Subject: Patrol robots for the grain reserve depots

We run the state's grain reserve depots. Night guards can't walk every yard often enough, and after fumigation nobody should go round without a gas reading. We want a wheeled security patrol and inspection robot that makes these outdoor rounds alone, about 100 a year. We buy by tender. The first machine will be measured against every figure below, and our own electricians do the repairs, so wearing parts must be standard sizes that several makers sell.

It patrols paved yards at 1.4 m/s or more, in rain (IP54) and with traces of phosphine in the air. It climbs and descends 15° loading ramps, more slowly if need be, and clears 70 mm for hoses. It may be 650 mm wide, 1,000 mm long, 1,350 mm high with aerials, and 100 kg. It must turn round in a 1.3 m aisle. It stays outside dust-explosion zones.

It carries a zoom camera and a thermal camera, together 0.6 kg, at least 700 mm above the ground. They must look all round, any number of turns, and from 40° down to 80° up, at 30°/s round and 10°/s up and down. It also measures phosphine, temperature and humidity, and warns people by light and voice.

It runs 7 hours on a charge and returns by itself to recharge. The supply is 48 V, with a continuous draw of 600 W at most. One person must be able to change the battery with hand tools, lifting no more than 15 kg.

From patrol speed it must stop within 1.2 m of detecting someone, and it must stop if it touches anything. It must not tip forward when it stops. It must hold on a ramp without power, yet a guard must be able to push a dead one aside.

---

The brief sets a tall camera mast, a short body and a 15° ramp against each other. My tally of pieces comes to about 90 kg. The data sheet carries the same, and I size with it. On the ramp the weight pulls back with 90 × 9.81 × sin 15° = 229 N. Rolling adds about 18 N, so two wheels of 200 mm radius need 25 N·m each. For jolts over gratings I count 3 g down and 1 g sideways.

**Two driven wheels, with the weight behind them**

Four fixed wheels would be simple, but they scrub when the robot turns on the spot. At 100 kg, a grip of 0.7 and wheels 210 mm ahead of and behind the middle, scrubbing takes 144 N·m. Over a 485 mm track that is 59 N·m a side, more than twice what the ramp asks. A driven axle in the middle with casters 390 mm ahead and behind turns easily, but at the foot of a 15° ramp the casters would lift it 52 mm off the ground.

So I put two driven 400 mm tyres in front, steer by the difference of their speeds, and let two 200 mm casters trail behind. The safety edge is 115 mm up where a 15° ramp has risen 79 mm, so the nose clears it.

Now no wheel stands ahead of the axle, and everything heavy must go back. The 11 kg battery sits 385 mm behind the axle, almost over the caster swivels. The motors and power tray lie low behind the axle, and the shell is aluminium. I estimate the centre of mass at 123 mm behind the axle and 340 mm up. Nose down, it stands to atan(123/340) = 20°. On the level, the casters lift at 90 × 9.81 × 123/340 = 320 N of braking.

That decides how it stops. The drivers' braking is limited to 28 N·m a wheel, which is 280 N. The two spring brakes give 2 × 1 N·m × 40 / 0.2 m = 400 N. They hold the ramp with 1.7 times the force needed, but would tip the robot if both closed at speed. So the drivers brake at 1.5 m/s², and the spring brakes close after 1.3 s, at a standstill. Two 150 J buffer modules keep that sequence alive when the supply fails. Each feeds one driver and its brake and bypasses the safety relay, because on a shared feed a single fault would close both brakes at speed, with 2 × 235 = 470 N against 320. One brake alone, helped by the gearbox's friction, gives 40 / 0.85 / 0.2 = 235 N, and the safety relay is set to let the other wheel coast then.

**Fitting a drive into 183 mm**

From the drive plate's outer face to the centre line there are 183 mm. Coupling and bell take 95 and the gearbox 80, which leaves 8 mm for an in-line motor. I therefore buy a right-angle planetary gearmotor and point the motor backward, where its weight helps. A 250 W motor gives 0.8 N·m × 40 × 0.85 = 27 N·m against 25 needed.

A jaw coupling drives a C45 shaft in two 6205 bearings, 43 mm apart. The tyre's middle overhangs the outer bearing by 23.5 mm. A 3 g jolt on one wheel is about 950 N and loads that bearing with 1.5 kN. One g sideways, if this wheel takes it all, is 640 N at the tread and adds 640 × 200 / 43 = 3.0 kN. The static rating is near 7.8 kN. Together they bend the shaft's 25 mm seat with about 150 N·m, or 98 MPa. In torsion the weakest section is the 20 mm end with its 3.5 mm keyway. Taken as a 16.5 mm round, it sees 68 MPa at the 60 N·m peak. Bar thick enough for the shaft's flange yields at about 275 MPa, or 159 in shear. The rims are sand cast in two halves and turned, so the tyre goes on without levers.

**Frame and skin**

At 100 a year I want laser cutting, bending and welding, with few tools. The frame is 25.4 × 1.5 mm square steel tube. The shell is one weldment of 5052 sheet, nearly all of it 1.9 mm thick, whose front is rolled to 860 mm radius. A welded shell never lands exactly, so its screws have 2 mm of play all round and swelling tape fills the joints to the frame. The lid has double curvature, so both halves are vacuum formed in ASA over one tool and slide on sleeves as they warm. A welded aluminium grid carries the rear half. The recess pockets are printed in PA12, and the camera housings are sawn from one extruded profile.

**A head that never unwinds**

A cable loop would stop the pan after about one turn, so an 18-way slip ring hangs in the hollow spindle. Pan and tilt each have the same drive: a NEMA 17 stepper, a 2:1 belt, and a worm with a 50-tooth bronze wheel. The camera set weighs about 5 kg, centred some 25 mm above the tilt axis. Pointing straight up it asks 5 × 9.81 × 0.025 = 1.2 N·m. Panning asks about 0.2 N·m to accelerate 0.1 kg·m² at 2 rad/s². The drive is rated at 4 N·m and peaks at 0.25 × 2 × 50 × 0.33 = 8. A spur train would waste less, but would need a brake. The worm's 3.6° lead holds the head by itself. A tolerance ring under each wheel slips at 10 N·m, before someone pushing a camera breaks teeth.

**Power, air and leads**

The pack holds 48 V × 30 Ah = 1,440 Wh, or 206 W over 7 hours. The 12 V units take 40 W, the safety circuit and brakes 47 W, head, fan and beacon 29 W, and the sensors up to 5 W. With converters at 88 % that is about 138 W. Level driving takes 18 N × 1.57 m/s = 28 W, or about 41 W at the pack. A 10° climb at full speed draws about 530 W, so on steeper slopes I hold it to 0.3 m/s.

A fan draws filtered air in at the tail, over the power tray and motors, and out through the floor. The low scanner, itself sealed, stands in a wet chamber behind the front slot. I have the circuit boards varnished against dew and phosphine. The head's leads run through the 12.5 mm bores of tilt shaft and spindle, so their plugs are small enough to pass one by one.

**Building and opening it**

The frame gets drives, casters and power tray first. The finished shell is lowered over it, and the bumper follows from below. Battery, electronics and wheels come next. The mast is built with its head on the bench, set over a spigot and screwed on from outside. The floor and the rear lid close it.

To change the battery, six lid screws and four strap screws come out, two plugs are pulled, and the pack lifts straight up by its handle. The bumper comes off with four bolts and three plugs, the floor with twelve screws and the charging plug.

**Against the brief**

- Size: met, at 585 mm wide, or 610 with the casters swung to one side, 866 long and 1,207 high. If someone turns both casters outward by hand, they span 2 × (162 + 155) = 634. Set 10 mm further out each, they would span 654.
- Turning: whichever way the casters point, it sweeps a circle of 1.16 m without the added safety edges. These may widen it by 70 mm all round at most, so this is to be checked once they are drawn.
- Mass: about 90 kg, to be weighed.
- Ground clearance: met, 85 mm at the charging contacts and just over 80 at the caster forks.
- Speed: met, 75 rpm on a 400 mm tyre is 1.57 m/s.
- Ramp: the torque has only 8 % in hand on an estimated mass, and the added safety edges and larger battery pack use up part of that, so it is to be checked once the robot is weighed. Climbing asks a grip of about 0.55, because the slope shifts load to the casters. A wet or dusty ramp may beat it, so this is to be tested.
- Holding on a ramp: the brakes are strong enough. But if it has just backed down, the casters point forward and the tyres need a grip of 0.74, so this is to be tested. I count on only 0.7, so the controller never lets it back down a ramp: it waits if its way up is blocked, turns round at the top and drives down nose first, where 0.29 is enough.
- Not tipping: on the level, 280 N of braking stands against a limit of 320. Down a 15° ramp the limit falls to about 310 N, and the centre of mass is an estimate, so this is to be tested. A safe stop also depends on drivers and buffers.
- Stopping: 0.24 m to react and 0.82 m to brake make 1.06 m, met.
- Stopping on touch: met only at the front bumper. The tyres' outer edges, the nose above the bumper, the mast and head, the sides and the tail have no contact switch, so it is missed there. Safety edges must cover them too; how they fit into the 32 mm left on each side, round the casters' swing and inside the 1.3 m aisle, has to be worked out. At docking speed the safety edge alone guards the front, and the stop uses 29 of its 35 mm.
- Pushing a dead robot: a sprung handle at the tail, 303 mm above the ground, opens both brakes only while one hand pulls it, and the other hand pushes; the effort is to be tested. A handle that locks would let the robot roll away on a ramp. Let go while the robot rolls nose down there, the sprung one would tip it, with 470 N against about 310, so on a ramp a guard must first secure it with a rope from uphill. On the level, 470 N lifts the casters too. The handle therefore needs a damper that closes the brakes gradually, and the frame an eye for the rope; neither is in the model yet. Whether it then stops upright on the level is to be tested.
- Cameras: met, but for the view to the rear. They weigh 0.47 kg, sit 821 mm up when level, with their windows still at about 750 when they look steepest down, turn endlessly at 35°/s, and tilt from 45° down to 90° up at 12°/s. The two tall aerials cross the view to the rear, and the lid hides the ground close behind, from about 28° down, so your 40° is missed there. Is that view enough for you, or must the mast rise?
- Supply: 48 V is met; the 600 W limit is to be tested.
- Seven hours: to be tested. The estimate leaves little for cold or an ageing pack: 138 + 41 = 179 W gives 8 hours when new, but 6.4 at 80 % of the capacity. A larger pack, still under 15 kg, has to be worked out.
- Battery: met, 11 kg and hand tools.
- IP54: to be tested.
- Phosphine in the air: not shown. Varnish covers the boards, but not the copper in plugs, relays and slip ring, whose makers must state how it is protected.
- Gas, climate, light and voice: fitted. Finding the way back to charge is to be tested.
- Standard wearing parts: met for tyres, bearings, shaft seals and belts. The flat gaskets and charging strips are cut to shape, the worms are made to drawing, the worm wheels are stock items bored to order, and the slip ring comes with its plugs fitted. Would you accept these five if their drawings come with the robot?
- Volume: met, no process needs more than simple tooling at 100 a year.

The model below doesn't yet have the added safety edges, the larger battery pack, the handle's damper or the rope's eye, and they hold up its release.

design.py (build123d, millimetres) builds the pieces and their assembly, and ends with product, the parts list, where each made piece names the folder of its shop programs. Part 1 of 5:

FILE: design.py
"""Outdoor patrol robot: two driven wheels, two casters and a pan-tilt head with two cameras. The front is toward -y."""

from functools import cache
from math import asin, atan, copysign, cos, degrees, hypot, pi, radians, sin, sqrt, tan

from build123d import *


SIDES = (1, -1)  # left, right
THIN, TRAY, STOUT, PLATE, DECK_PLATE = 1.52, 1.9, 3.04, 6.35, 9.53  # stock sheet and plate
SEAL_GAP, SEAL_T = 2, 3  # the room that a welded or folded cover keeps from its seat, and the foam that closes it

# Shell
HALF, SKIN = 276, 1.9
FACE_Y, FACE_R, FACE_SWEEP, FACE_CORNER = -265, 860, 17.3, 10
FACE_Z, DECK_Z, SOFFIT_Z = 150, 484, 534
ROOF_Z, ROOF_Y = 230, -210  # the roof of the wet room behind the low slot
CHIN, KNEE = (210, FACE_Z), (260, 347)  # x, z: the front's slanted edge
GAP_Y, TAIL_Y, TAIL_CORNER = -14, 461, 20
SKIRT_Z, SKIRT_TOP = 450, 547
ARCH = [(-188, KNEE[1]), (-60, 437), (GAP_Y, SKIRT_Z)]  # y, z
BULKHEAD, BULKHEAD_LAP = (85, -137), 18  # x, y of its bends; its ends lap the skirt
TUB_HALF, TUB_Z, TUB_STEP = 235, 233, (221, 265)
LOW_SLOT = (141, 127, 179, 207)  # half width below and above, z below and above
CORNER_POCKET = (201, 447, 116, 34)  # x, z, width, height
MIDDLE_POCKET = (0, 355, 178, 36)
POCKET_DEPTH, POCKET_WALL, POCKET_LIP = 11, 2, 6
BOND_LINE, BOND_LAND = 1, 1.5  # the elastic sealant on a pocket's lip, and the land that sets its thickness
EYE_PITCH, EYE_SCREWS, DISPLAY_SCREWS = 76, (102, 18), [(-52, -12), (52, -12)]
EYE_LEAD_Y, LEAD_HOLE = -218, 12  # passes a lead with its M8 plug
FRONT_CAMERA_Z = 275
SONAR_X, SONAR_Z, SONAR_PITCH, SONAR_HOLE = 83, 271, 23, 18
SIDE_SONAR, MAIN_SWITCH = (335, 318), (425, 378)  # y, z
SCANNER_Y, SCANNER_SIZE, SCANNER_CORNER = -200, (86, 100), 4
SCANNER_GAP, COLLAR_T, KERB_WIDTH, KERB_T = 4, 6, 5, 4.76  # the deck's opening is so much wider all round; the seal in it and the kerb round it
SCANNER_STUDS = [(x, y) for x in (-72, 72) for y in (-174, -158)]  # a straight driver reaches them between the cross tubes
SCANNER_SCREWS = [(-24, SCANNER_Y - 15), (24, SCANNER_Y - 15), (0, SCANNER_Y + 20)]
SCANNER_Z = 400
FAN, SPEAKER, RELEASE, REAR_SONAR, STOP, RESET = (190, 375), (-190, 318), (195, 303), (192, 265), (-205, 492), (205, 492)  # x, z on the tail, seen from behind
FAN_PITCH, SPEAKER_PITCH = 71.5, 60
SHELL_HOLE, WALL_HOLE, SHELL_WASHER = 9, 12, 1.5  # the shell's screws and sleeves have 2 of room all round
WALL_SLEEVE, WALL_TAPE, FLARE = 7, 6.8, (4, 9)  # from the frame to a wall's outer face; the tape between them; a wall's lead-in, out and down
WALL_GAP = WALL_SLEEVE - SKIN

# Lid
LID_HALF, LID_NOSE, LID_R, LID_TAIL = 283, -277, 720, 468
LID_Z, LID_EDGE, LID_TOP, LID_SHEET, LID_WALL = 530, 554, 583, 4, 3.6
LID_CROWN = (132.5, 157, 89.5)  # the crown lies so far inside the sides, nose and tail
SEAM_Y, SEAM_GAP, CLIP_X = 42, 3, 220
LID_SCREW_Z, LID_SCREW_Y = 538, (24, 64, 249, 425)
LID_SHIM, LID_BULB = (4.3, 6, 8), (10, 11, 3.8, 1.2)  # the sleeves under the lid's screws; the seal on the skirt's edge: width, height, groove, outer lip
LID_SLOT, LID_SLOT_X = (17, 16, 6.5), LID_HALF - 6  # a keyseat cutter's sweep from inside leaves a slot of 12 x 6.5, in which the lid slides 3 each way
RIB_Y, RIB_DEPTH, RIB_FOOT, RIB_SCREW = (59, 310), 22, 20, 13  # the grid under the rear lid
RIB_WING, RIB_DIP = (205, 12), (40, 8, 9)  # reach and drop of a wing; half widths and depth of the dip under the stub aerial's plate
STRINGER_X, STRINGER_Y, HALVING = (-130, -45, 45, 130), (30, 316), 8  # the stringers end ahead of the battery, which lifts out past them
AERIALS = [(107, 345), (-107, 345)]
FITTINGS = {"Whip aerial": (120, 15, 8), "Stub aerial": (0, 287, 12), "Satellite puck": (0, 184, 12), "Beacon": (0, 416, 12), "Climate sensor": (38, -152, 12),
            "Gas sensor": (-38, -146, 20), "Microphone": (107, -63, 12), "Lid vent": (128, 404, 12)}  # x, y, thread
STUB_PCD, GAS_PITCH, GAS_MIDDLE = 52, (52, 64), (-3, -19)  # the screws round the stub aerial and the gas sensor
BEACON, BEACON_TAPER, BEACON_SCREWS = (76, 38, 33.5), 6, [(-21, 8), (21, 8)]
BEACON_GASKET, BEACON_SEAT = 3, 2.5  # free and squeezed

# Bumper
LEDGE_Y, LEDGE_R, LEDGE_HALF, LEDGE_Z, BUMPER_Z = -274, 1170, 250, 146, 129
BUMPER_SCREW_ANGLES = (-10.5, -3.5, 3.5, 10.5)
LOW_SCANNER_Y, EDGE_LEAD = -235, (-90, -243)  # x, y where the safety edge's lead rises through the ledge
FEED_THROUGHS = [(x, 165) for x in (EDGE_LEAD[0], -50, 50)]  # x, z in the screen
LOW_SCANNER_SCREWS = [(-20, LOW_SCANNER_Y), (20, LOW_SCANNER_Y)]

# Frame
TUBE, TUBE_WALL, TUBE_R = 25.4, 1.5, 2.5
RAIL_X, FRAME_Z = 170, 102
FRAME_HALF, FRAME_IN = RAIL_X + TUBE / 2, RAIL_X - TUBE / 2
WELL_X = FRAME_HALF + WALL_SLEEVE
POST_Y, REAR_POST_Y, RAIL_END = (-195, 206), 390, 425
FRAME_ENDS, SILL_Y = (POST_Y[0] - TUBE / 2, POST_Y[1] + TUBE / 2), sum(POST_Y) / 2
SILL_Z, SILL_TOP, RAIL_UNDER = FRAME_Z + TUBE / 2, FRAME_Z + TUBE, SKIRT_Z - TUBE
CROSS_HOLES = (-125, -50, 50, 125)
SILL_SCREW_Y, FLOOR_SCREW_Y = (-100, 100), (-65, 65)  # from the sill's middle
POST_SCREW_Z, SHELF_SCREW_Y, ISOLATOR_Y = 200, (10, 380), (78, 280)
SCREEN_TOP, SCREEN_LIP, LUG_LENGTH, LUG_HOLES = ROOF_Z - SEAL_GAP, -224, 60, (-17.5, 17.5)
LUG_X, LUG_Y = FRAME_HALF - LUG_LENGTH / 2, FRAME_ENDS[0] - TRAY - TUBE / 2
VENT, DRIVE_PLATE_HALF = (0, 30), 84
FLOOR_Z, CONTACT_Y, OUTLET_Y, SHIM = FRAME_Z - SEAL_GAP - TRAY, -115, 10, (6.4, 12)  # the shims set the floor seal's squeeze
CONTACT_SIZE, CONTACT_X, CONTACT_STUDS, CONTACT_SCREWS = (30, 80), (-30, 30), (-25, 25), [(x, y) for x in (-55, 55) for y in (-25, 25)]
CONTACT_BLOCK, RAMP_ANGLE, RAMP_DROP, CONTACT_RIDGE, CONTACT_SLEEVE = (128, 140, 12), 20, 10, (16, 68), (4.3, 8, 20)
CONTACT_SEAT, CONTACT_RECESS = CONTACT_BLOCK[2] + 0.5 - STOUT, (8.5, 3)  # the strips stand 0.5 proud; the block's screws lie sunk
RIDGE_TOP = CONTACT_SEAT - CONTACT_SLEEVE[2] + 0.1
RIVET_NUT = {5: 7, 6: 9}  # thread: hole
CLINCH = {3: (4.2, 6.3, 1.5), 4: (5.4, 7.9, 2), 6: (8.7, 11, 4)}  # thread: hole, body, height

# Drive
AXLE_Z, TYRE_D, TYRE_WIDTH = 200, 400, 86
AXLE_PCD, AXLE_FLANGE, AXLE_SPIGOT, CAP_PCD = 124, 142, 84, 68
WHEEL_BEARING, WHEEL_BEARING_Z = (25, 52, 15), (-14, 29)  # 6205, from the drive plate's outer face
HUB_Z, HUB_PCD, HUB_PILOT = 69, 90, 50
GEARBOX_Z, GEARBOX_PCD, GEARBOX_PILOT, GEAR_RATIO = -94.7, 70, 50, 40
BELL_D, BELL_FLOOR, BELL_SPIGOT = 92, 5, 5
SEAL_LAND, WEAR_SLEEVE = 32, (0.28, 11)  # the sleeve's wall and length
RIM_R, WINDOW_R, RIM_OUT, RIM_IN, RIM_LIP = 123, 97, 29, -47, 5
BEAD_R, RIM_BORE = 101.2, 86  # the 202.4 bead seat of a standard 8 inch rim
RIM_SPLIT, RIM_FLANGE, HUB_R, HUB_FLANGE, BOLT_SEAT, SPOT_FACE = 13, 5, 54, 12, 10, 14
SPOKES, SPOKE_WIDTH, SPOKE_SWEEP, RIM_PCD = 8, 7, 14, 187
TYRE_Z = (RIM_OUT + RIM_IN) / 2

# Casters
CASTER_X, CASTER_Y, CASTER_TOP, CASTER_R, TRAIL = 162, 390, 235, 100, 55
CASTER_HOLES = [(x, y) for x in (-40, 40) for y in (-52.5, 52.5)]  # standard 105 x 80 plate
CASTER_TURN = {1: 15, -1: 0}
CASTER_DECK_TOP = CASTER_TOP + DECK_PLATE

# Battery and electrics. With one axle in front, all that is heavy lies as far back as the tail allows.
BATTERY, BATTERY_Y, BATTERY_SOCKET, STRAP_Y, STRAP_WIDTH, PAD_T = (290, 126, 203), 385, (105, -6), (345, 412), 24, 4
BATTERY_Z = CASTER_DECK_TOP + THIN
POWER_Z, POWER_TRAY, BONDING_STUD = 266, (150, 110, 311), (0, 295)  # the tray: half width, front, back
TRAY_Z = SKIRT_Z + SKIN + 15
UNITS = {"Converter": ((64, 74, 32), [(-112, 155), (-42, 155)], 2), "Fuse block": ((130, 60, 38), [(72, 155)], 7), "Motor driver": ((100, 76, 36), [(92, 262), (-92, 262)], 7),
         "Contactor": ((54, 44, 70), [(0, 250)], 4), "Router": ((62, 120, 30), [(-216, 242)], 7), "Computer": ((150, 120, 56), [(-85, 242)], 6),
         "Safety relay": ((45, 120, 62), [(25, 242)], 14), "Branch fuse block": ((40, 120, 34), [(90, 242)], 10), "Network switch": ((62, 120, 26), [(216, 242)], 7),
         "Inertial unit": ((44, 30, 22), [(138, 200)], 1), "Buffer module": ((60, 90, 50), [(216, 122), (-216, 122)], 3)}  # size, places, sockets
MAIN_BOARD, MAIN_BOARD_AT, PLUG_PITCH = (170, 90), (0, 122), 12
HEAD_BOARD, HEAD_BOARD_Z = (104, 54), 758
PLUG_ROWS = {(-1, -37): ("Gas", "Display", "Right front sonar", "Right inner receiver", "Right outer receiver", "Field select"),
             (1, -37): ("Climate", "Left front sonar", "Left inner receiver", "Left outer receiver", "Inertial unit", "Head"),
             (-1, 37): ("Beacon", "Right drive", "Battery", "Right side sonar", "Right rear sonar", "Fan"),
             (1, 37): ("Computer", "Left drive", "Left side sonar", "Left rear sonar", "Stop circuit", "24 V")}  # side and y: the plugs from the middle outward
MAIN_PLUGS = {name: (s * (PLUG_PITCH * k + 11), y) for (s, y), row in PLUG_ROWS.items() for k, name in enumerate(row)}
HEAD_PLUGS = {"Pan motor": (-32, 20), "Slip ring": (-6.8, 20), "Tilt motor": (32, 20), "Tilt home": (-35, -21), "Thermal camera": (-12, -21), "Zoom camera": (12, -21), "Pan home": (35, -21)}
BOARD_T, BOARD_EDGE, STANDOFF = 1.6, 4.5, 6

# Fits
LEAD_IN = 0.5
EDGE_BREAK = 0.3  # on the cut edges of the large panels that a hand meets
PRESS = 0.02  # what a pressed ring's or pin's seat is under size
K6, K5 = 0.01, 0.005  # what the wheel's and the worm's journals are over size

# Pedestal
HEAD_Y, PAN = -43, 4.5
STAND_FOOT, STAND_TOP, LID_SLEEVE, RISER_GASKET = 86, LID_TOP - LID_WALL, 5, 2
RISER_Z = STAND_TOP + LID_SLEEVE
COLUMN_D, COLUMN_WALL, FOOT_SIZE, FOOT_PITCH, RISER_PITCH = 101.6, 3.18, 116, 92, 54
FOOT_Z, TOP_FLANGE_Z, TOP_FLANGE_D, TOP_PCD = 612, 662, 164, 142
MAST_GAP, MAST_GASKET, RISER_BORE, RISER_TOP = 0.4, 0.5, 60, 605
RISER_SEAT, RISER_SPIGOT = 96.5, 96.2  # the riser is bored out, and has play for its weld's shrinkage
RISER_SCREW_Z, RISER_SCREW_COUNT = 598, 8
MAST_PIN, RISER_PINS, FOOT_PINS, TOP_PINS = 5, [(-38, 0), (38, 0)], [(-51, -33), (51, 33)], [(-64, 0), (64, 0)]
PIN_HOLE, COLUMN_Z = MAST_PIN + 0.1, FOOT_Z + MAST_GAP + PLATE
PIN_SLOT = PIN_HOLE + 2  # the length of the stand's slot for the second pin
BASE_Z, BASE_TOP, BASE_SIZE, BASE_CORNER = TOP_FLANGE_Z + PLATE + MAST_GAP, 713, 106, 16
SPINDLE_Z, SPINDLE_PCD, SPINDLE_PILOT, SPINDLE_LAND, SPINDLE_TOP, DRAIN = 678, 46, 30, 22, 760, 4

# Head
HEAD_Z, HEAD_FLOOR, HEAD_CREASE, HEAD_TOP, TILT_Z = 716, 724, 809, 860, 800
HEAD_HALF, HEAD_RIDGE, CHEEK_IN, CHEEK_OUT, CHEEK_STEP, CHEEK_BOSS = 67, 38, 63, 72, 4, 77
FLOOR_HALF, HOOD_PLAY, HOOD_HOLE = HEAD_HALF - STOUT - 0.15, 0.5, 4.2
FLOOR_LEDGE, HOOD_SCREW_Z = (49, 730), 723  # the floor's ledges under the cheeks: from x, up to z
CHEEK_SCREW_Z = 725
CHEEK_SCREWS, HOOD_SCREWS = (-36, 0, 36), (-56, 56)
CHEEK_PINS, CHEEK_PIN, CHEEK_PIN_SEAT = (-48, 48), (4, 12), 7  # y; diameter and length; depth in the floor
TILT_RANGE = (-90, 45)  # about +x: 90 up, 45 down
STOP_R, STOP_PIN, STOP_GROOVE, OVERRUN = 29, 6, 8, 3
HEAD_BEARING, PAN_BEARING_Z, PAN_HUB_PCD = (20, 32, 7), (696, 715), 62  # 6804
TILT_BEARING_X, SHAFT_SHOULDER, TILT_BAR, SHAFT_BORE = 65, 23.5, 23.812, 12.5
CABLE_HOLE_X, CABLE_HOLE = -35, (24, 12)  # passes a camera lead with its plug

# Worm stage, alike for pan and tilt, about the wheel's centre
MODULE, WORM_TEETH, WORM_D, BACKLASH = 1, 50, 16, 0.08
LEAD_ANGLE = degrees(atan(MODULE / WORM_D))
WHEEL_PITCH_R = MODULE * WORM_TEETH / 2 / cos(radians(LEAD_ANGLE))
WORM_Y, STAGE_BASE, WHEEL_FACE, WHEEL_HUB, WHEEL_D = -(WHEEL_PITCH_R + WORM_D / 2), -16, 10, -15, 53
WORM_LENGTH, WORM_BEARING, WORM_BEARING_X, BLOCK_HALF = 22, (6, 19, 6), (-25, 21), 28  # 626
WORM_SHIM = (13, 18.8, BLOCK_HALF - WORM_BEARING_X[1] - WORM_BEARING[2])  # DIN 988 13 x 19, between the second bearing's outer ring and the motor plate
MOTOR_AT, MOTOR_PITCH, PULLEY_X = (WORM_Y - 3, 39.4), 31, 36  # y, z; NEMA 17
MOTOR_THREAD, MOTOR_WASHER = 4.5, (3.2, 9, 1)  # the depth of a NEMA 17's threads; the washers over the plate's slots
PULLEY_D, BELT_SLIDE = (25, 12.2), (-2, 1)  # GT2, 40 and 20 teeth; the motor slides in to take the belt and out to tension it
BLOCK_SCREWS, BLOCK_SLIDE, BLOCK_EAR = [(-34, WORM_Y - 3), (40, WORM_Y - 20)], 1, (12, 5)  # the block slides 0.5 each way to set the mesh; width and thickness of its ears
BLOCK_KEY_Y, BLOCK_KEYWAY_Y, BLOCK_KEYWAY = WORM_Y - 14, WORM_Y - 15.5, (18, 4.05, 2.1)  # length, width, depth: the key keeps the block square, and lets it out of mesh
CLUTCH_R, CLUTCH_RING, CLUTCH_LAND, CLUTCH_FLANGE = 15, 1, 1.5, (23.5, -9)  # the flange: radius, underside
PLATE_SCREWS = [(WORM_Y - 18.5, z) for z in (-5, 7)]
HOME_Y, HOME_SCREWS, HOME_HEIGHT = 20, (-7, 7), 5.5
CAPSULE, CAPSULE_STUB, FORK_Z, SLIP_RING_FEET = (12.4, 33), (9, 4, 10), 766, [(-42, -7), (-42, 7)]  # the slip ring: diameter and length; its stub's diameter, flats and height

# Cameras
ARM_IN, ARM_T, ARM_HALF, ARM_TOP, BRIDGE_T = 78, 12.7, 40, 82, 7.94
LENS_Z, CAMERA_SIZE, CAMERA_LENGTH, CAMERA_WALL, CAMERA_CORNER = 21, 100, 164, 3.5, 6
LENS_X = ARM_IN + ARM_T + CAMERA_SIZE / 2
END_T, GASKET_GAP, END_PITCH, WINDOW_D, WINDOW_PCD = 8, 0.8, 83, 42, 60
ARM_SCREWS = [(y, z) for y in (-26, 26) for z in (-8, 50)]
BRIDGE_SCREWS = [(s * (ARM_IN + ARM_T / 2), y) for s in SIDES for y in (-28, 28)]
SHIELD_GAP, SHIELD_NOSE, SHIELD_TAIL, SHIELD_SCREWS = 5, -108, 89, (-65, 65)
SLED_POST, SLED_SCREWS, MODULE_SCREWS = 16, [(x, y) for x in (-17, 17) for y in (-40, 40)], [(0, -45), (0, -5)]
SLED_Z = CAMERA_WALL - CAMERA_SIZE / 2 + SLED_POST

ADD, CUT, KEEP = Mode.ADD, Mode.SUBTRACT, Mode.INTERSECT
CENTRE = [(0, 0)]
PITCH = {2: 0.4, 3: 0.5, 4: 0.7, 5: 0.8, 6: 1, 8: 1.25}
CORE = {3: 2.5, 4: 3.3, 5: 4.2, 6: 5, 8: 6.8}
CLEAR = {2: 2.4, 3: 3.4, 4: 4.5, 5: 5.5, 6: 6.6, 8: 9}


# Planes and patterns

def level(z, s=1):
    """Level plane at z that looks up, or down; its first axis is x."""
    return Plane((0, 0, z), x_dir=(1, 0, 0), z_dir=(0, 0, s))


def side(x, s=1):
    """Upright plane at x that looks along s * x; its second axis is z."""
    return Plane((x, 0, 0), x_dir=(0, s, 0), z_dir=(s, 0, 0))


def end(y, s=1):
    """Upright plane at y that looks along s * y; its second axis is z."""
    return Plane((0, y, 0), x_dir=(-s, 0, 0), z_dir=(0, s, 0))


def polar(r, angle):
    return r * cos(radians(angle)), r * sin(radians(angle))


def circle_of(count, pcd, start=45):
    return [polar(pcd / 2, start + k * 360 / count) for k in range(count)]


def square_of(a, b=None, at=(0, 0)):
    return [(at[0] + i * a / 2, at[1] + k * (b or a) / 2) for i in SIDES for k in SIDES]


def mirrored(half):
    """A whole outline from its +x or -x half."""
    return [*half, *[(-x, y) for x, y in half[::-1] if x]]


def clipped_square(size, corner):
    h = size / 2
    return mirrored([(h - corner, -h), (h, corner - h), (h, h - corner), (h - corner, h)])


# Features, used inside BuildPart

def slab(x0, x1, y0, y1, z0, z1, mode=ADD, r=0, plane=Plane.XY):
    prism([(x0, y0), (x1, y0), (x1, y1), (x0, y1)], z0, z1, plane, mode, r)


def block(w, d, z0, z1, at=(0, 0), mode=ADD, r=0, plane=Plane.XY):
    slab(at[0] - w / 2, at[0] + w / 2, at[1] - d / 2, at[1] + d / 2, z0, z1, mode, r, plane)


def prism(points, z0, z1, plane=Plane.XY, mode=ADD, r=0):
    with BuildSketch() as outline:
        Polygon(*points, align=None)
        if r:
            fillet(outline.vertices(), r)
    pull(outline.sketch, z0, z1, plane, mode)


def pull(sketch, z0, z1, plane=Plane.XY, mode=ADD):
    extrude(plane.offset(z0) * sketch, amount=z1 - z0, dir=plane.z_dir, mode=mode)


def rod(d, z0, z1, spots=CENTRE, plane=Plane.XY, mode=ADD):
    with Locations(*[plane.location * Pos(x, y, (z0 + z1) / 2) for x, y in spots]):
        Cylinder(d / 2, abs(z1 - z0), mode=mode)


def hole(d, z0, z1, spots=CENTRE, plane=Plane.XY):
    rod(d, z0, z1, spots, plane, CUT)


def tap(d, depth, spots, plane):
    """Blind threads into the face that lies in plane; the core hole runs three pitches deeper."""
    hole(d, -depth, 0, spots, plane)
    hole(CORE[d], -depth - 3 * PITCH[d], 0, spots, plane)


def countersink(d, depth, spots, plane):
    """Through holes for ISO 10642 screws."""
    head = 1.12 * d + 0.05
    hole(CLEAR[d], -depth, 0, spots, plane)
    with Locations(*[plane.location * Pos(x, y) for x, y in spots]):
        Cone(1, head, head - 1, align=(Align.CENTER, Align.CENTER, Align.MAX), mode=CUT)


def lead_in(d, plane, spot=(0, 0)):
    """A chamfer at the mouth of a bore in the face that lies in plane."""
    with Locations(plane.location * Pos(*spot)):
        Cone(d / 2 - LEAD_IN, d / 2 + LEAD_IN, 2 * LEAD_IN, align=(Align.CENTER, Align.CENTER, Align.MAX), mode=CUT)


def slot(length, width, z0, z1, spots=CENTRE, plane=Plane.XY, angle=0, mode=CUT):
    with BuildSketch() as outline:
        with Locations(*spots):
            SlotOverall(length, width, rotation=angle)
    pull(outline.sketch, z0, z1, plane, mode)


def turned(profile, mode=ADD, plane=Plane.XY):
    """A profile of (radius, z) revolved about the plane's normal."""
    with BuildSketch(Plane.XZ) as outline:
        Polygon(*profile, align=None)
    revolve(plane.location * outline.sketch, Axis(plane.origin, plane.z_dir), mode=mode)


def hexagon(flats, z0, z1, mode=ADD):
    prism(circle_of(6, flats / cos(pi / 6), 0), z0, z1, mode=mode)


def bent(points, t, radii):
    """Section of bent sheet: one face runs through points and the metal lies to its left; radii are inside radii."""
    line = [Vector(p) for p in points]
    normals = [Vector(a.Y - b.Y, b.X - a.X).normalized() for a, b in zip(line, line[1:])]
    other = [p + (a + b) * (t / (1 + a.dot(b))) for p, a, b in zip(line, normals[:1] + normals, normals + normals[-1:])]
    with BuildSketch() as section:
        Polygon(*[(p.X, p.Y) for p in line + other[::-1]], align=None)
        for k, r in enumerate(radii, 1):
            inner, outer = (other[k], line[k]) if normals[k - 1].cross(normals[k]).Z > 0 else (line[k], other[k])
            fillet(section.vertices().sort_by_distance(inner)[0], r)
            fillet(section.vertices().sort_by_distance(outer)[0], r + t)
    return section.sketch


def break_edges(sheet, t, size):
    """Chamfers a sheet's outline and openings on both sides. Round holes take screws, clinch nuts and fittings, and stay square."""
    normals = {}
    for face in sheet.faces():
        for edge in face.edges():
            if edge.length > 2 * t and not edge.is_closed:
                normals.setdefault(edge, []).append(face.normal_at(edge @ 0.5))
    if size:
        chamfer([edge for edge, pair in normals.items() if pair[0].dot(pair[-1]) < 0.7], size)


def bowed(half, nose, radius, tail, corner=0, tail_corner=0):
    """A plan whose front is an arc."""
    y = nose + radius - sqrt(radius**2 - half**2)
    with BuildSketch() as plan:
        with BuildLine():
            ThreePointArc((-half, y), (0, nose), (half, y))
            Polyline((half, y), (half, tail), (-half, tail), (-half, y))
        make_face()
        if corner:
            fillet(plan.vertices().group_by(Axis.Y)[0], corner)
        if tail_corner:
            fillet(plan.vertices().group_by(Axis.Y)[-1], tail_corner)
    return plan.sketch


# Frame: welded square tube

def square_tube(z0, z1, plane):
    block(TUBE, TUBE, z0, z1, r=TUBE_R, plane=plane)
    block(TUBE - 2 * TUBE_WALL, TUBE - 2 * TUBE_WALL, z0, z1, mode=CUT, r=TUBE_R - TUBE_WALL, plane=plane)


def make_post():
    with BuildPart() as post:
        square_tube(0, RAIL_UNDER - FRAME_Z, Plane.XY)
        hole(RIVET_NUT[5], 0, TUBE, [(0, POST_SCREW_Z - FRAME_Z)], side(0))
    return post.part


def make_rear_post():
    with BuildPart() as post:
        square_tube(0, RAIL_UNDER - CASTER_DECK_TOP, Plane.XY)
        hole(4.5, 0, TUBE, [VENT], side(0))
    return post.part


def make_sill():
    with BuildPart() as sill:
        square_tube(POST_Y[0] + TUBE / 2 - SILL_Y, POST_Y[1] - TUBE / 2 - SILL_Y, end(0))
        hole(RIVET_NUT[6], -TUBE, 0, [(0, y) for y in FLOOR_SCREW_Y])
        hole(RIVET_NUT[5], 0, TUBE, [(y, 0) for y in SILL_SCREW_Y], side(0))
    return sill.part


RIB_SCREW_Y = (RIB_Y[0] - RIB_SCREW, RIB_Y[1] + RIB_SCREW)
RAIL_HOLES = SHELF_SCREW_Y + ISOLATOR_Y + STRAP_Y + RIB_SCREW_Y


def make_top_rail():
    with BuildPart() as rail:
        square_tube(FRAME_ENDS[0], RAIL_END, end(0))
        hole(RIVET_NUT[5], 0, TUBE, [(0, y) for y in RAIL_HOLES])
    return rail.part


def make_cross_tube():
    with BuildPart() as tube:
        square_tube(-FRAME_IN, FRAME_IN, side(0))
        hole(RIVET_NUT[6], 0, TUBE, [(x, 0) for x in CROSS_HOLES])
    return tube.part


def make_bumper_lug():
    with BuildPart() as lug:
        square_tube(-LUG_LENGTH / 2, LUG_LENGTH / 2, side(0))
        hole(RIVET_NUT[6], -TUBE, 0, [(x, 0) for x in LUG_HOLES])
    return lug.part


def make_scanner_screen(edge_break=EDGE_BREAK):
    """The black backing behind the low slot, and the front wall of the dry bay."""
    front = FRAME_ENDS[0]
    with BuildPart() as screen:
        pull(bent([(front, FRAME_Z), (front, SCREEN_TOP), (SCREEN_LIP, SCREEN_TOP)], TRAY, [2]), -FRAME_HALF, FRAME_HALF, side(0))
        hole(12.2, 0, TRAY, FEED_THROUGHS, end(front, -1))
        break_edges(screen, TRAY, edge_break)
    return screen.part


def make_rear_plate(edge_break=EDGE_BREAK):
    with BuildPart() as plate:
        slab(-FRAME_HALF, FRAME_HALF, FRAME_Z, CASTER_TOP, 0, THIN)
        break_edges(plate, THIN, edge_break)
    return plate.part


BELL_SCREWS = circle_of(2, AXLE_PCD, 0)


def make_drive_plate():
    with BuildPart() as plate:
        slab(-DRIVE_PLATE_HALF, DRIVE_PLATE_HALF, SILL_TOP - AXLE_Z, RAIL_UNDER - AXLE_Z, -PLATE, 0)
        hole(BELL_D + 0.4, -PLATE, 0)
        hole(CLEAR[8], -PLATE, 0, circle_of(4, AXLE_PCD))
        countersink(5, PLATE, BELL_SCREWS, level(0))
        slab(-62, 62, 86, 206, -PLATE, 0, CUT, r=15)
    return plate.part


def tub_line(inset, front):
    """The left wall in plan, from front to the tail, so far inside its outer face."""
    shift = inset * tan(atan((TUB_HALF - WELL_X) / (TUB_STEP[1] - TUB_STEP[0])) / 2)
    return [(WELL_X - inset, front), (WELL_X - inset, TUB_STEP[0] + shift), (TUB_HALF - inset, TUB_STEP[1] + shift), (TUB_HALF - inset, TAIL_Y - inset)]


CASTER_BOLTS = [(s * CASTER_X + x, CASTER_Y + y) for s in SIDES for x, y in CASTER_HOLES]


def make_caster_deck():
    """Thick enough to take the casters' threads, which leaves its top clear for the battery."""
    with BuildPart() as deck:
        prism(mirrored(tub_line(SKIN + WALL_GAP, FRAME_ENDS[1])), 0, DECK_PLATE)
        hole(8, 0, DECK_PLATE, CASTER_BOLTS)
    return deck.part


def make_battery_tray():
    with BuildPart() as tray:
        for plane, across, length in ((side(0), BATTERY[1], BATTERY[0]), (end(0, -1), BATTERY[0], BATTERY[1])):
            half = across / 2 + 2 * THIN + 0.2
            pull(bent([(-half, 22), (-half, 0), (half, 0), (half, 22)], THIN, [THIN] * 2), 6 - length / 2, length / 2 - 6, plane)
    return tray.part


def make_battery_strap():
    """A channel across the top rails."""
    half = STRAP_WIDTH / 2
    with BuildPart() as strap:
        pull(bent([(-half, 15), (-half, 0), (half, 0), (half, 15)], TRAY, [2] * 2), -FRAME_HALF, FRAME_HALF, side(0))
        slot(CLEAR[5] + 3, CLEAR[5], 0, TRAY, [(s * RAIL_X, 0) for s in SIDES])
    return strap.part


def unit_screws(name):
    """The two tapped holes in the base of a bought electrical unit."""
    w, d, _ = UNITS[name][0]
    return [(s * (w / 2 - 8), s * (d / 2 - 8)) for s in SIDES]


def unit_sockets(name):
    """Its plug sockets: along the back of its top, or down the middle of a long one."""
    (w, d, _), _, count = UNITS[name]
    return [(0, ((k + 0.5) / count - 0.5) * d) if d > 1.5 * w else (((k + 0.5) / count - 0.5) * w, d / 2 - 10) for k in range(count)]


def unit_holes(*names):
    return [(x + u, y + v) for name in names for x, y in UNITS[name][1] for u, v in unit_screws(name)]


def board_holes(size, at=(0, 0)):
    """At the corners, and in the middle of a long board's sides."""
    w, d = size[0] - 2 * BOARD_EDGE, size[1] - 2 * BOARD_EDGE
    return square_of(w, d, at) + [(at[0], at[1] + s * d / 2) for s in SIDES if w > 150]


POWER_UNITS, TRAY_UNITS = ("Converter", "Fuse block", "Motor driver", "Contactor"), ("Router", "Computer", "Safety relay", "Branch fuse block", "Network switch", "Inertial unit", "Buffer module")
FLOOR_SCREWS = [(s * RAIL_X, SILL_Y + y) for s in SIDES for y in FLOOR_SCREW_Y] + [(x, y) for y in POST_Y for x in CROSS_HOLES]
SHELF_SCREWS, ISOLATORS, STRAP_SCREWS, RIB_SCREWS, RAIL_NUTS = ([(s * RAIL_X, y) for s in SIDES for y in row] for row in (SHELF_SCREW_Y, ISOLATOR_Y, STRAP_Y, RIB_SCREW_Y, RAIL_HOLES))
POWER_SCREWS = [(x, POST_Y[1]) for x in CROSS_HOLES]
LEDGE_SCREWS = [(s * LUG_X + x, LUG_Y) for s in SIDES for x in LUG_HOLES]
STAND_SCREWS = square_of(2 * CROSS_HOLES[2], 2 * STAND_FOOT)


def make_floor(edge_break=EDGE_BREAK):
    """The hatch to the drives and the main scanner; it carries the charging contacts and the air outlet."""
    with BuildPart() as floor:
        slab(-FRAME_HALF, FRAME_HALF, *FRAME_ENDS, 0, TRAY, r=TUBE_R)
        hole(8, 0, TRAY, FLOOR_SCREWS)
        hole(76, 0, TRAY, [(0, OUTLET_Y)])
        hole(CLEAR[4], 0, TRAY, square_of(FAN_PITCH, at=(0, OUTLET_Y)))
        hole(CLINCH[4][0], 0, TRAY, [(x, CONTACT_Y + y) for x, y in CONTACT_SCREWS])
        slot(CONTACT_RIDGE[1] + 1, CONTACT_RIDGE[0] + 1, 0, TRAY, [(x, CONTACT_Y) for x in CONTACT_X], angle=90)
        break_edges(floor, TRAY, edge_break)
    return floor.part


def make_floor_seal():
    with BuildPart() as seal:
        slab(-FRAME_HALF, FRAME_HALF, *FRAME_ENDS, 0, SEAL_T, r=TUBE_R)
        slab(-FRAME_IN, FRAME_IN, FRAME_ENDS[0] + TUBE, FRAME_ENDS[1] - TUBE, 0, SEAL_T, CUT, r=TUBE_R)
        hole(SHIM[1] - 0.2, 0, SEAL_T, FLOOR_SCREWS)  # each grips a shim
    return seal.part


def make_power_tray():
    half, front, back = POWER_TRAY
    with BuildPart() as tray:
        slab(-half, half, front, back, 0, STOUT, r=8)
        hole(CLEAR[6], 0, STOUT, POWER_SCREWS)
        hole(CLEAR[4], 0, STOUT, unit_holes(*POWER_UNITS))
        hole(4, 0, STOUT, [BONDING_STUD])
    return tray.part


def make_electronics_tray():
    with BuildPart() as tray:
        slab(-252, 252, ISOLATOR_Y[0] - 14, ISOLATOR_Y[1] + 23, 0, TRAY, r=8)
        hole(CLEAR[5], 0, TRAY, ISOLATORS)
        hole(CLEAR[4], 0, TRAY, unit_holes(*TRAY_UNITS))
        hole(CLINCH[3][0], 0, TRAY, board_holes(MAIN_BOARD, MAIN_BOARD_AT))
    return tray.part


def make_head_stand():
    top = STAND_TOP - SKIRT_Z - STOUT
    with BuildPart() as stand:
        pull(bent(mirrored([(-STAND_FOOT - 13, 0), (-STAND_FOOT + 15, 0), (-46, top)]), STOUT, [4] * 4), -68, 68, side(0))
        hole(CLEAR[6], 0, STOUT, STAND_SCREWS)
        hole(CLINCH[6][0], top, top + STOUT, square_of(RISER_PITCH))
        hole(PIN_HOLE, top, top + STOUT, RISER_PINS[:1])  # one pin locates the riser
        slot(PIN_SLOT, PIN_HOLE, top, top + STOUT, RISER_PINS[1:])  # the other only clocks it
        hole(35, top, top + STOUT)
    return stand.part


# Shell: one weldment of aluminium sheet, seams ground flush; in steel its nose would weigh the robot forward

def face_y(x, inset=0):
    return FACE_Y + FACE_R - sqrt((FACE_R - inset) ** 2 - x**2)


def on_face(x, z):
    """The plane that touches the front at x, z and looks out."""
    turn = asin(x / FACE_R)
    return Plane((x, face_y(x), z), x_dir=(cos(turn), sin(turn), 0), z_dir=(sin(turn), -cos(turn), 0))


def front_line(inset=0):
    apex = FACE_Y + FACE_R - (FACE_R - inset) / cos(radians(FACE_SWEEP))
    half = HALF - inset
    return mirrored([(-half, GAP_Y), (-half, apex + half * tan(radians(FACE_SWEEP))), (0, apex)])


SONAR_PAIR = [(s * SONAR_PITCH / 2, 0) for s in SIDES]
FRONT_SONARS = [on_face(s * SONAR_X, SONAR_Z) for s in SIDES]
SIDE_SONARS = [Plane((s * TUB_HALF, *SIDE_SONAR), x_dir=(0, 0, 1), z_dir=(s, 0, 0)) for s in SIDES]
REAR_SONARS = [Plane((s * REAR_SONAR[0], TAIL_Y, REAR_SONAR[1]), x_dir=(1, 0, 0), z_dir=(0, 1, 0)) for s in SIDES]
CORNER_POCKETS = [on_face(s * CORNER_POCKET[0], CORNER_POCKET[1]) for s in SIDES]


def make_front_panel(edge_break=EDGE_BREAK):
    with BuildPart() as panel:
        pull(bent(front_line(), SKIN, [FACE_CORNER, FACE_R - SKIN, FACE_CORNER]), FACE_Z, DECK_Z)
        for s in SIDES:
            arch = [*ARCH, (GAP_Y + 1, SKIRT_Z), (GAP_Y + 1, 0), (FACE_Y, 0), (FACE_Y, KNEE[1])]
            prism(arch, s * (KNEE[0] + SKIN), s * (HALF + 1), side(0), CUT)
            edge = on_face(s * (CHIN[0] + KNEE[0]) / 2, 0)
            low, high = (edge.to_local_coords(Vector(s * x, face_y(x), z)) for x, z in (CHIN, KNEE))
            prism([(low.X, low.Y), (high.X, high.Y), (s * 60, high.Y), (s * 60, low.Y)], -12, 5, edge, CUT)
        below, above, z0, z1 = LOW_SLOT
        prism(mirrored([(below, z0), (below - 3, z1 - 10), (above, z1)]), -20, 1, on_face(0, 0), CUT, r=3)
        for plane, (_, _, w, h) in zip([*CORNER_POCKETS, on_face(*MIDDLE_POCKET[:2])], (CORNER_POCKET, CORNER_POCKET, MIDDLE_POCKET)):
            block(w, h, -10, 1, mode=CUT, r=2, plane=plane)
        for plane in FRONT_SONARS:
            hole(SONAR_HOLE, -5, 1, SONAR_PAIR, plane)
        hole(22.3, -5, 1, plane=on_face(0, FRONT_CAMERA_Z))
        break_edges(panel, SKIN, edge_break)
    return panel.part


def bulkhead_line(back=0):
    return mirrored([(SKIN - HALF, GAP_Y + back), (-BULKHEAD[0], BULKHEAD[1] + back)])


def behind_bulkhead():
    line = bulkhead_line(6)
    return [(-HALF - 5, line[0][1]), *line, (HALF + 5, line[0][1]), (HALF + 5, 100), (-HALF - 5, 100)]


def round_scanner(out, z0, z1, mode=ADD):
    """The scanner's plan, so much wider all round."""
    block(SCANNER_SIZE[0] + 2 * out, SCANNER_SIZE[1] + 2 * out, z0, z1, (0, SCANNER_Y), mode, SCANNER_CORNER + out)


def make_scanner_deck():
    with BuildPart() as deck:
        with BuildSketch() as plan:
            line = front_line(SKIN)
            Polygon(*line[1:-1], (HALF - SKIN, 0), (SKIN - HALF, 0), align=None)
            for point, r in zip(line[1:-1], (FACE_CORNER, FACE_R - SKIN, FACE_CORNER)):
                fillet(plan.vertices().sort_by_distance(point)[0], r)
        extrude(amount=SKIN)
        prism(behind_bulkhead(), 0, SKIN, mode=CUT)
        for s in SIDES:  # the roofs of the wheel wells
            slab(s * (WELL_X - SKIN), s * (HALF - SKIN), BULKHEAD[1], GAP_Y + 6, 0, SKIN)
        round_scanner(SCANNER_GAP, 0, SKIN, CUT)
        hole(4, 0, SKIN, SCANNER_STUDS)
    return deck.part


def make_scanner_kerb():
    """Keeps the deck's rain from the scanner's collar."""
    with BuildPart() as kerb:
        round_scanner(SCANNER_GAP + KERB_WIDTH, 0, KERB_T)
        round_scanner(SCANNER_GAP, 0, KERB_T, CUT)
    return kerb.part


def make_bulkhead():
    with BuildPart() as wall:
        pull(bent(mirrored([(SKIN - HALF, GAP_Y + BULKHEAD_LAP), *bulkhead_line()[:2]]), SKIN, [3] * 4), 0, SOFFIT_Z - DECK_Z)
    return wall.part


def soffit_plan(out=0):
    inset = LID_HALF - HALF + SKIN - out
    return bowed(LID_HALF - inset, LID_NOSE + inset, LID_R - inset, 0, 7 + out)


def make_soffit():
    with BuildPart() as soffit:
        pull(soffit_plan(), 0, SKIN)
        prism(behind_bulkhead(), 0, SKIN, mode=CUT)
    return soffit.part


def make_nose_roof():
    """Parts the wet room behind the low slot from the dry bay."""
    with BuildPart() as roof:
        pull(bowed(WELL_X - SKIN, FACE_Y + SKIN, FACE_R - SKIN, ROOF_Y), 0, SKIN)
    return roof.part


def make_well_step():
    """Closes a wheel well between shelf and scanner deck."""
    with BuildPart() as step:
        slab((WELL_X - HALF) / 2, (HALF - WELL_X) / 2, SKIRT_Z + SKIN, DECK_Z - SKIN, 0, SKIN)
    return step.part


def skirt_line(out=0):
    return mirrored([(HALF + out, GAP_Y), (HALF + out, TAIL_Y + out)])


LID_SCREWS = [Plane((s * HALF, y, LID_SCREW_Z), z_dir=(s, 0, 0)) for y in LID_SCREW_Y for s in SIDES]


def make_skirt(edge_break=EDGE_BREAK):
    with BuildPart() as skirt:
        pull(bent(skirt_line(), SKIN, [TAIL_CORNER] * 2), SKIRT_Z, SKIRT_TOP)
        for plane in LID_SCREWS:
            hole(CLINCH[4][0], -SKIN, 0, plane=plane)
        hole(22.3, -SKIN, 0, [STOP, RESET], end(TAIL_Y))
        break_edges(skirt, SKIN, edge_break)
    return skirt.part


def make_shelf():
    with BuildPart() as shelf:
        with BuildSketch() as plan:
            Polygon(*skirt_line(-SKIN), align=None)
            fillet(plan.vertices().group_by(Axis.Y)[-1], TAIL_CORNER)
        extrude(amount=SKIN)
        slab(-FRAME_IN, FRAME_IN, GAP_Y - 10, BATTERY_Y + BATTERY[1] / 2 + 3, 0, SKIN, CUT, r=4)
        hole(SHELL_HOLE, 0, SKIN, RAIL_NUTS)
    return shelf.part


WALL_SCREWS = [(y, POST_SCREW_Z) for y in POST_Y] + [(SILL_Y + y, SILL_Z) for y in SILL_SCREW_Y]  # all low down, where the wall is free to give
AXLE_ARCH = AXLE_FLANGE / 2 + 2


def well_wall(edge_break, switch):
    nose, (_, pocket_z, _, height) = face_y(WELL_X, SKIN), CORNER_POCKET
    room = 0.8  # round the corner pocket, filled by the sealant that bonds it
    notch = height / 2 + POCKET_LIP + room
    front, back, inner, foot = POST_Y[0] - 18, FRAME_ENDS[1] - 2, WELL_X - SKIN, FRAME_Z - SEAL_GAP
    with BuildPart() as wall:
        pull(bent(tub_line(0, nose), SKIN, [2, 2]), SILL_Z, DECK_Z - SKIN)
        pull(bent([(inner, SILL_Z), (inner, foot), (inner + FLARE[0], foot - FLARE[1])], SKIN, [2]), -back, -front, end(0, -1))  # leads the shell over the frame
        for y0, y1, z0, z1 in ((GAP_Y, TAIL_Y, SKIRT_Z, DECK_Z), (back, TAIL_Y, 0, TUB_Z), (nose, front, 0, FACE_Z), (-AXLE_ARCH, AXLE_ARCH, 0, AXLE_Z),
                               (nose, face_y(WELL_X, POCKET_DEPTH + POCKET_WALL + room), pocket_z - notch, pocket_z + notch)):
            slab(y0, y1, z0, z1, 0, HALF, CUT, plane=side(0))
        hole(2 * AXLE_ARCH, 0, HALF, [(0, AXLE_Z)], side(0))
        hole(WALL_HOLE, 0, HALF, WALL_SCREWS, side(0))
        hole(LEAD_HOLE, 0, HALF, [(EYE_LEAD_Y, pocket_z)], side(0))
        hole(SONAR_HOLE, -SKIN, 0, SONAR_PAIR, SIDE_SONARS[0])
        if switch:
            hole(16.2, -SKIN, 0, [MAIN_SWITCH], side(TUB_HALF))
        break_edges(wall, SKIN, edge_break)
    return wall.part


def make_left_wall(edge_break=EDGE_BREAK):
    return well_wall(edge_break, switch=True)


def make_right_wall(edge_break=EDGE_BREAK):
    with BuildPart() as wall:
        add(mirror(well_wall(edge_break, switch=False), Plane.YZ, mode=Mode.PRIVATE))
    return wall.part


def make_tail_panel(edge_break=EDGE_BREAK):
    with BuildPart() as panel:
        slab(SKIN - TUB_HALF, TUB_HALF - SKIN, TUB_Z, SKIRT_Z, -SKIN, 0)
        for at, pitch in ((FAN, FAN_PITCH), (SPEAKER, SPEAKER_PITCH)):
            hole(CLEAR[4], -SKIN, 0, square_of(pitch, at=at))
        hole(76, -SKIN, 0, [FAN])
        slot(44, 3, -SKIN, 0, [(SPEAKER[0], SPEAKER[1] + 7 * k) for k in range(-3, 4)])
        hole(16.2, -SKIN, 0, [RELEASE])
        hole(SONAR_HOLE, -SKIN, 0, [(s * REAR_SONAR[0] + x, REAR_SONAR[1]) for s in SIDES for x, _ in SONAR_PAIR])
        break_edges(panel, SKIN, edge_break)
    return panel.part


def pocket(width, height):
    """A recess that is bonded behind the front panel with elastic MS polymer sealant, in a rebate of its lip; z = 0 touches the front."""
    with BuildPart() as cup:
        block(width + 2 * POCKET_LIP, height + 2 * POCKET_LIP, -POCKET_DEPTH - POCKET_WALL, 0, r=4)
        rod(2 * (FACE_R - SKIN - BOND_LINE), -height, height, [(0, -FACE_R)], end(0, -1), KEEP)
        block(width + 2 * BOND_LAND, height + 2 * BOND_LAND, -POCKET_DEPTH - POCKET_WALL, 0, r=2 + BOND_LAND)
        rod(2 * (FACE_R - SKIN), -height, height, [(0, -FACE_R)], end(0, -1), KEEP)
        block(width, height, -POCKET_DEPTH, 0, mode=CUT, r=2)
    return cup.part


EYES = [(s * EYE_PITCH / 2, 0) for s in SIDES]


def make_corner_pocket():
    with BuildPart() as cup:
        add(pocket(*CORNER_POCKET[2:]))
        hole(8.4, -20, 0, EYES)
        hole(CLEAR[3], -20, 0, square_of(*EYE_SCREWS))
    return cup.part


def make_receiver_plate():
    with BuildPart() as plate:
        block(CORNER_POCKET[2] - 2, CORNER_POCKET[3] - 2, 0, THIN, r=2)
        hole(8.4, 0, THIN, EYES)
        hole(CLEAR[3], 0, THIN, square_of(*EYE_SCREWS))
    return plate.part


def make_middle_pocket():
    with BuildPart() as cup:
        add(pocket(*MIDDLE_POCKET[2:]))
        hole(CLEAR[3], -20, 0, DISPLAY_SCREWS)
        hole(10, -20, 0, [(0, 2)])
    return cup.part


def make_scanner_bracket():
    top = DECK_Z - SKIN - SCANNER_Z
    with BuildPart() as bracket:
        pull(bent(mirrored([(-84, top - TRAY), (-56, top - TRAY), (-46, -TRAY)]), TRAY, [2] * 4), -SCANNER_SIZE[1] / 2, 30, end(SCANNER_Y, -1))
        block(22, 40, -TRAY, 0, (0, SCANNER_Y + SCANNER_SIZE[1] / 2), CUT, r=5)  # round the scanner's socket
        hole(CLEAR[4], top - TRAY, top, SCANNER_STUDS)
        hole(CLEAR[5], -TRAY, 0, SCANNER_SCREWS)
    return bracket.part


CONTACT_SPOTS = [(x, y) for x in CONTACT_X for y in CONTACT_STUDS]
RAMPS = [Plane(Pos(0, s * CONTACT_BLOCK[1] / 2, CONTACT_BLOCK[2] - RAMP_DROP) * Rot(-s * RAMP_ANGLE, 0, 0)) for s in SIDES]

def make_contact_block():
    """Insulator of the charging contacts, bedded on sealant; z runs downward. The strips lie side by side along the travel, between ramps for the dock's sprung contacts.
    Two ridges lift the terminals through the floor, clear of it and of any water on it."""
    width, length, t = CONTACT_BLOCK
    with BuildPart() as base:
        block(width, length, 0, t, r=6)
        for ramp in RAMPS:
            block(width + 2, length, 0, t, mode=CUT, plane=ramp)
        slot(*CONTACT_RIDGE[::-1], RIDGE_TOP, 0, [(x, 0) for x in CONTACT_X], angle=90, mode=ADD)
        for x in CONTACT_X:
            block(CONTACT_SIZE[0] + 0.4, CONTACT_SIZE[1] + 0.4, CONTACT_SEAT, t, (x, 0), CUT, r=4.2)
        hole(CONTACT_SLEEVE[1] + 0.2, RIDGE_TOP, t, CONTACT_SPOTS)
        hole(CLEAR[4], 0, t, CONTACT_SCREWS)
        hole(CONTACT_RECESS[0], t - CONTACT_RECESS[1], t, CONTACT_SCREWS)
    return base.part


def make_contact_strip():
    with BuildPart() as strip:
        block(*CONTACT_SIZE, 0, STOUT, r=4)
        countersink(4, STOUT, [(0, y) for y in CONTACT_STUDS], level(STOUT))
    return strip.part


# Bumper: it comes off downward, with the low scanner, after four bolts and three plugs

LEDGE_SWEEP = degrees(asin(LEDGE_HALF / LEDGE_R))
LEDGE_CENTRE = (0, LEDGE_Y + LEDGE_R)
BUMPER_SCREWS = [Plane(Pos(*LEDGE_CENTRE, BUMPER_Z) * Rot(0, 0, a) * end(STOUT - LEDGE_R).location) for a in BUMPER_SCREW_ANGLES]


def make_bumper_ledge(edge_break=EDGE_BREAK):
    with BuildPart() as ledge:
        pull(bowed(LEDGE_HALF, LEDGE_Y, LEDGE_R, LUG_Y + TUBE / 2 - 1), 0, STOUT)
        for s in SIDES:
            slab(s * FRAME_HALF, s * (LEDGE_HALF + 10), POST_Y[0] - 26, 0, 0, STOUT, CUT, r=4)
        hole(CLEAR[6], 0, STOUT, LEDGE_SCREWS)
        hole(CLEAR[3], 0, STOUT, LOW_SCANNER_SCREWS)
        hole(LEAD_HOLE, 0, STOUT, [EDGE_LEAD])
        break_edges(ledge, STOUT, edge_break)
    return ledge.part


def make_bumper_face(edge_break=EDGE_BREAK):
    run = LEDGE_HALF - 0.5
    apex = LEDGE_Y + LEDGE_R - LEDGE_R / cos(radians(LEDGE_SWEEP - 0.3))
    with BuildPart() as face:
        pull(bent(mirrored([(-run, apex + run * tan(radians(LEDGE_SWEEP - 0.3))), (0, apex)]), STOUT, [LEDGE_R - STOUT]), 2 * BUMPER_Z - LEDGE_Z, LEDGE_Z)
        for plane in BUMPER_SCREWS:
            hole(CLEAR[5], -5, 1, plane=plane)
        hole(LEAD_HOLE, -5, 8, [(-EDGE_LEAD[0], BUMPER_Z)], end(LEDGE_Y))  # the safety edge's lead
        break_edges(face, STOUT, edge_break)
    return face.part


# Lid: two halves drawn over one tool

@cache
def lid_dome(wall=0):
    """The lid's outer body, or with wall the room under it."""
    sides, nose, tail = LID_CROWN

    def plan(z, inset, corner, tail_corner, more=(0, 0, 0)):
        return Pos(0, 0, z) * bowed(LID_HALF - inset - more[0], LID_NOSE + inset + more[1], LID_R - inset, LID_TAIL - inset - more[2], corner, tail_corner)

    plans = [plan(LID_Z - 8, 0.92 * wall - 0.55, 16 - wall, 26 - wall), plan(LID_EDGE - 0.8 * wall, 0.94 * wall + 0.7, 15.5 - wall, 25.5 - wall),
             plan(LID_TOP - wall, 0.1 * wall, 45, 36, (sides, nose, tail))]
    with BuildPart() as dome:
        loft(plans, ruled=True)
        fillet(dome.edges().group_by(Axis.Z)[-1], 70 - wall)
        fillet([e for e in dome.edges() if abs(e.bounding_box().size.Z) < 0.01 and abs(e.center().Z - LID_EDGE + 0.8 * wall) < 0.01], 9 - wall)
    return dome.part


@cache
def on_lid(x, y):
    """The plane that touches the lid's top over x, y."""
    hits = [hit for face in lid_dome().faces() for hit in face.find_intersection_points(Axis((x, y, 0), (0, 0, 1)))]
    point, normal = max(hits, key=lambda hit: hit[0].Z)
    return Plane(point, x_dir=Vector(normal.Z, 0, -normal.X), z_dir=normal)


CLIP_SCREWS = [(x, 15) for x in (-7, 7)]
PLATE_HOLES = {"Stub aerial": circle_of(4, STUB_PCD, 0), "Gas sensor": square_of(*GAS_PITCH, GAS_MIDDLE)}


def lid_holes(front):
    """Plane and diameter of each hole in one half of the lid."""
    holes = [(on_lid(x, y), d + 0.5) for x, y, d in [*FITTINGS.values(), *[(x, y, 16) for x, y in AERIALS]]]
    holes += [(on_lid(x, y), 17) for x, y in square_of(RISER_PITCH, at=(0, HEAD_Y))] + [(on_lid(0, HEAD_Y), 25)]
    holes += [(on_lid(x, HEAD_Y + y), MAST_PIN + 5) for x, y in RISER_PINS]
    holes += [(Plane(on_lid(*FITTINGS[name][:2]).location * Pos(*spot)), CLEAR[3]) for name, spots in PLATE_HOLES.items() for spot in spots]
    holes += [(Plane(on_lid(s * CLIP_X, SEAM_Y).location * Pos(*spot)), CLEAR[3]) for s in SIDES for spot in CLIP_SCREWS]
    return [(plane, d) for plane, d in holes if (plane.origin.Y < SEAM_Y) == front]


def lid_slots(front):
    return [(s * LID_SLOT_X, y) for s in SIDES for y in LID_SCREW_Y if (y < SEAM_Y) == front]


def lid_half(front):
    y0, y1 = (LID_NOSE - 1, SEAM_Y - SEAM_GAP / 2) if front else (SEAM_Y + SEAM_GAP / 2, LID_TAIL + 1)
    with BuildPart() as lid:
        add(lid_dome())
        slab(-LID_HALF - 1, LID_HALF + 1, y0, y1, LID_Z, LID_TOP + 1, KEEP)
        add(lid_dome(LID_WALL), mode=CUT)
        for plane, d in lid_holes(front):
            hole(d, -LID_WALL - 2, 2, plane=plane)
        slot(*LID_SLOT[:2], LID_SCREW_Z - LID_SLOT[2] / 2, LID_SCREW_Z + LID_SLOT[2] / 2, lid_slots(front), angle=90)
    return lid.part


def make_front_lid():
    return lid_half(front=True)


def make_rear_lid():
    return lid_half(front=False)


GRID_Z, GRID_TOP = SKIRT_Z + SKIN, STAND_TOP - SEAL_GAP
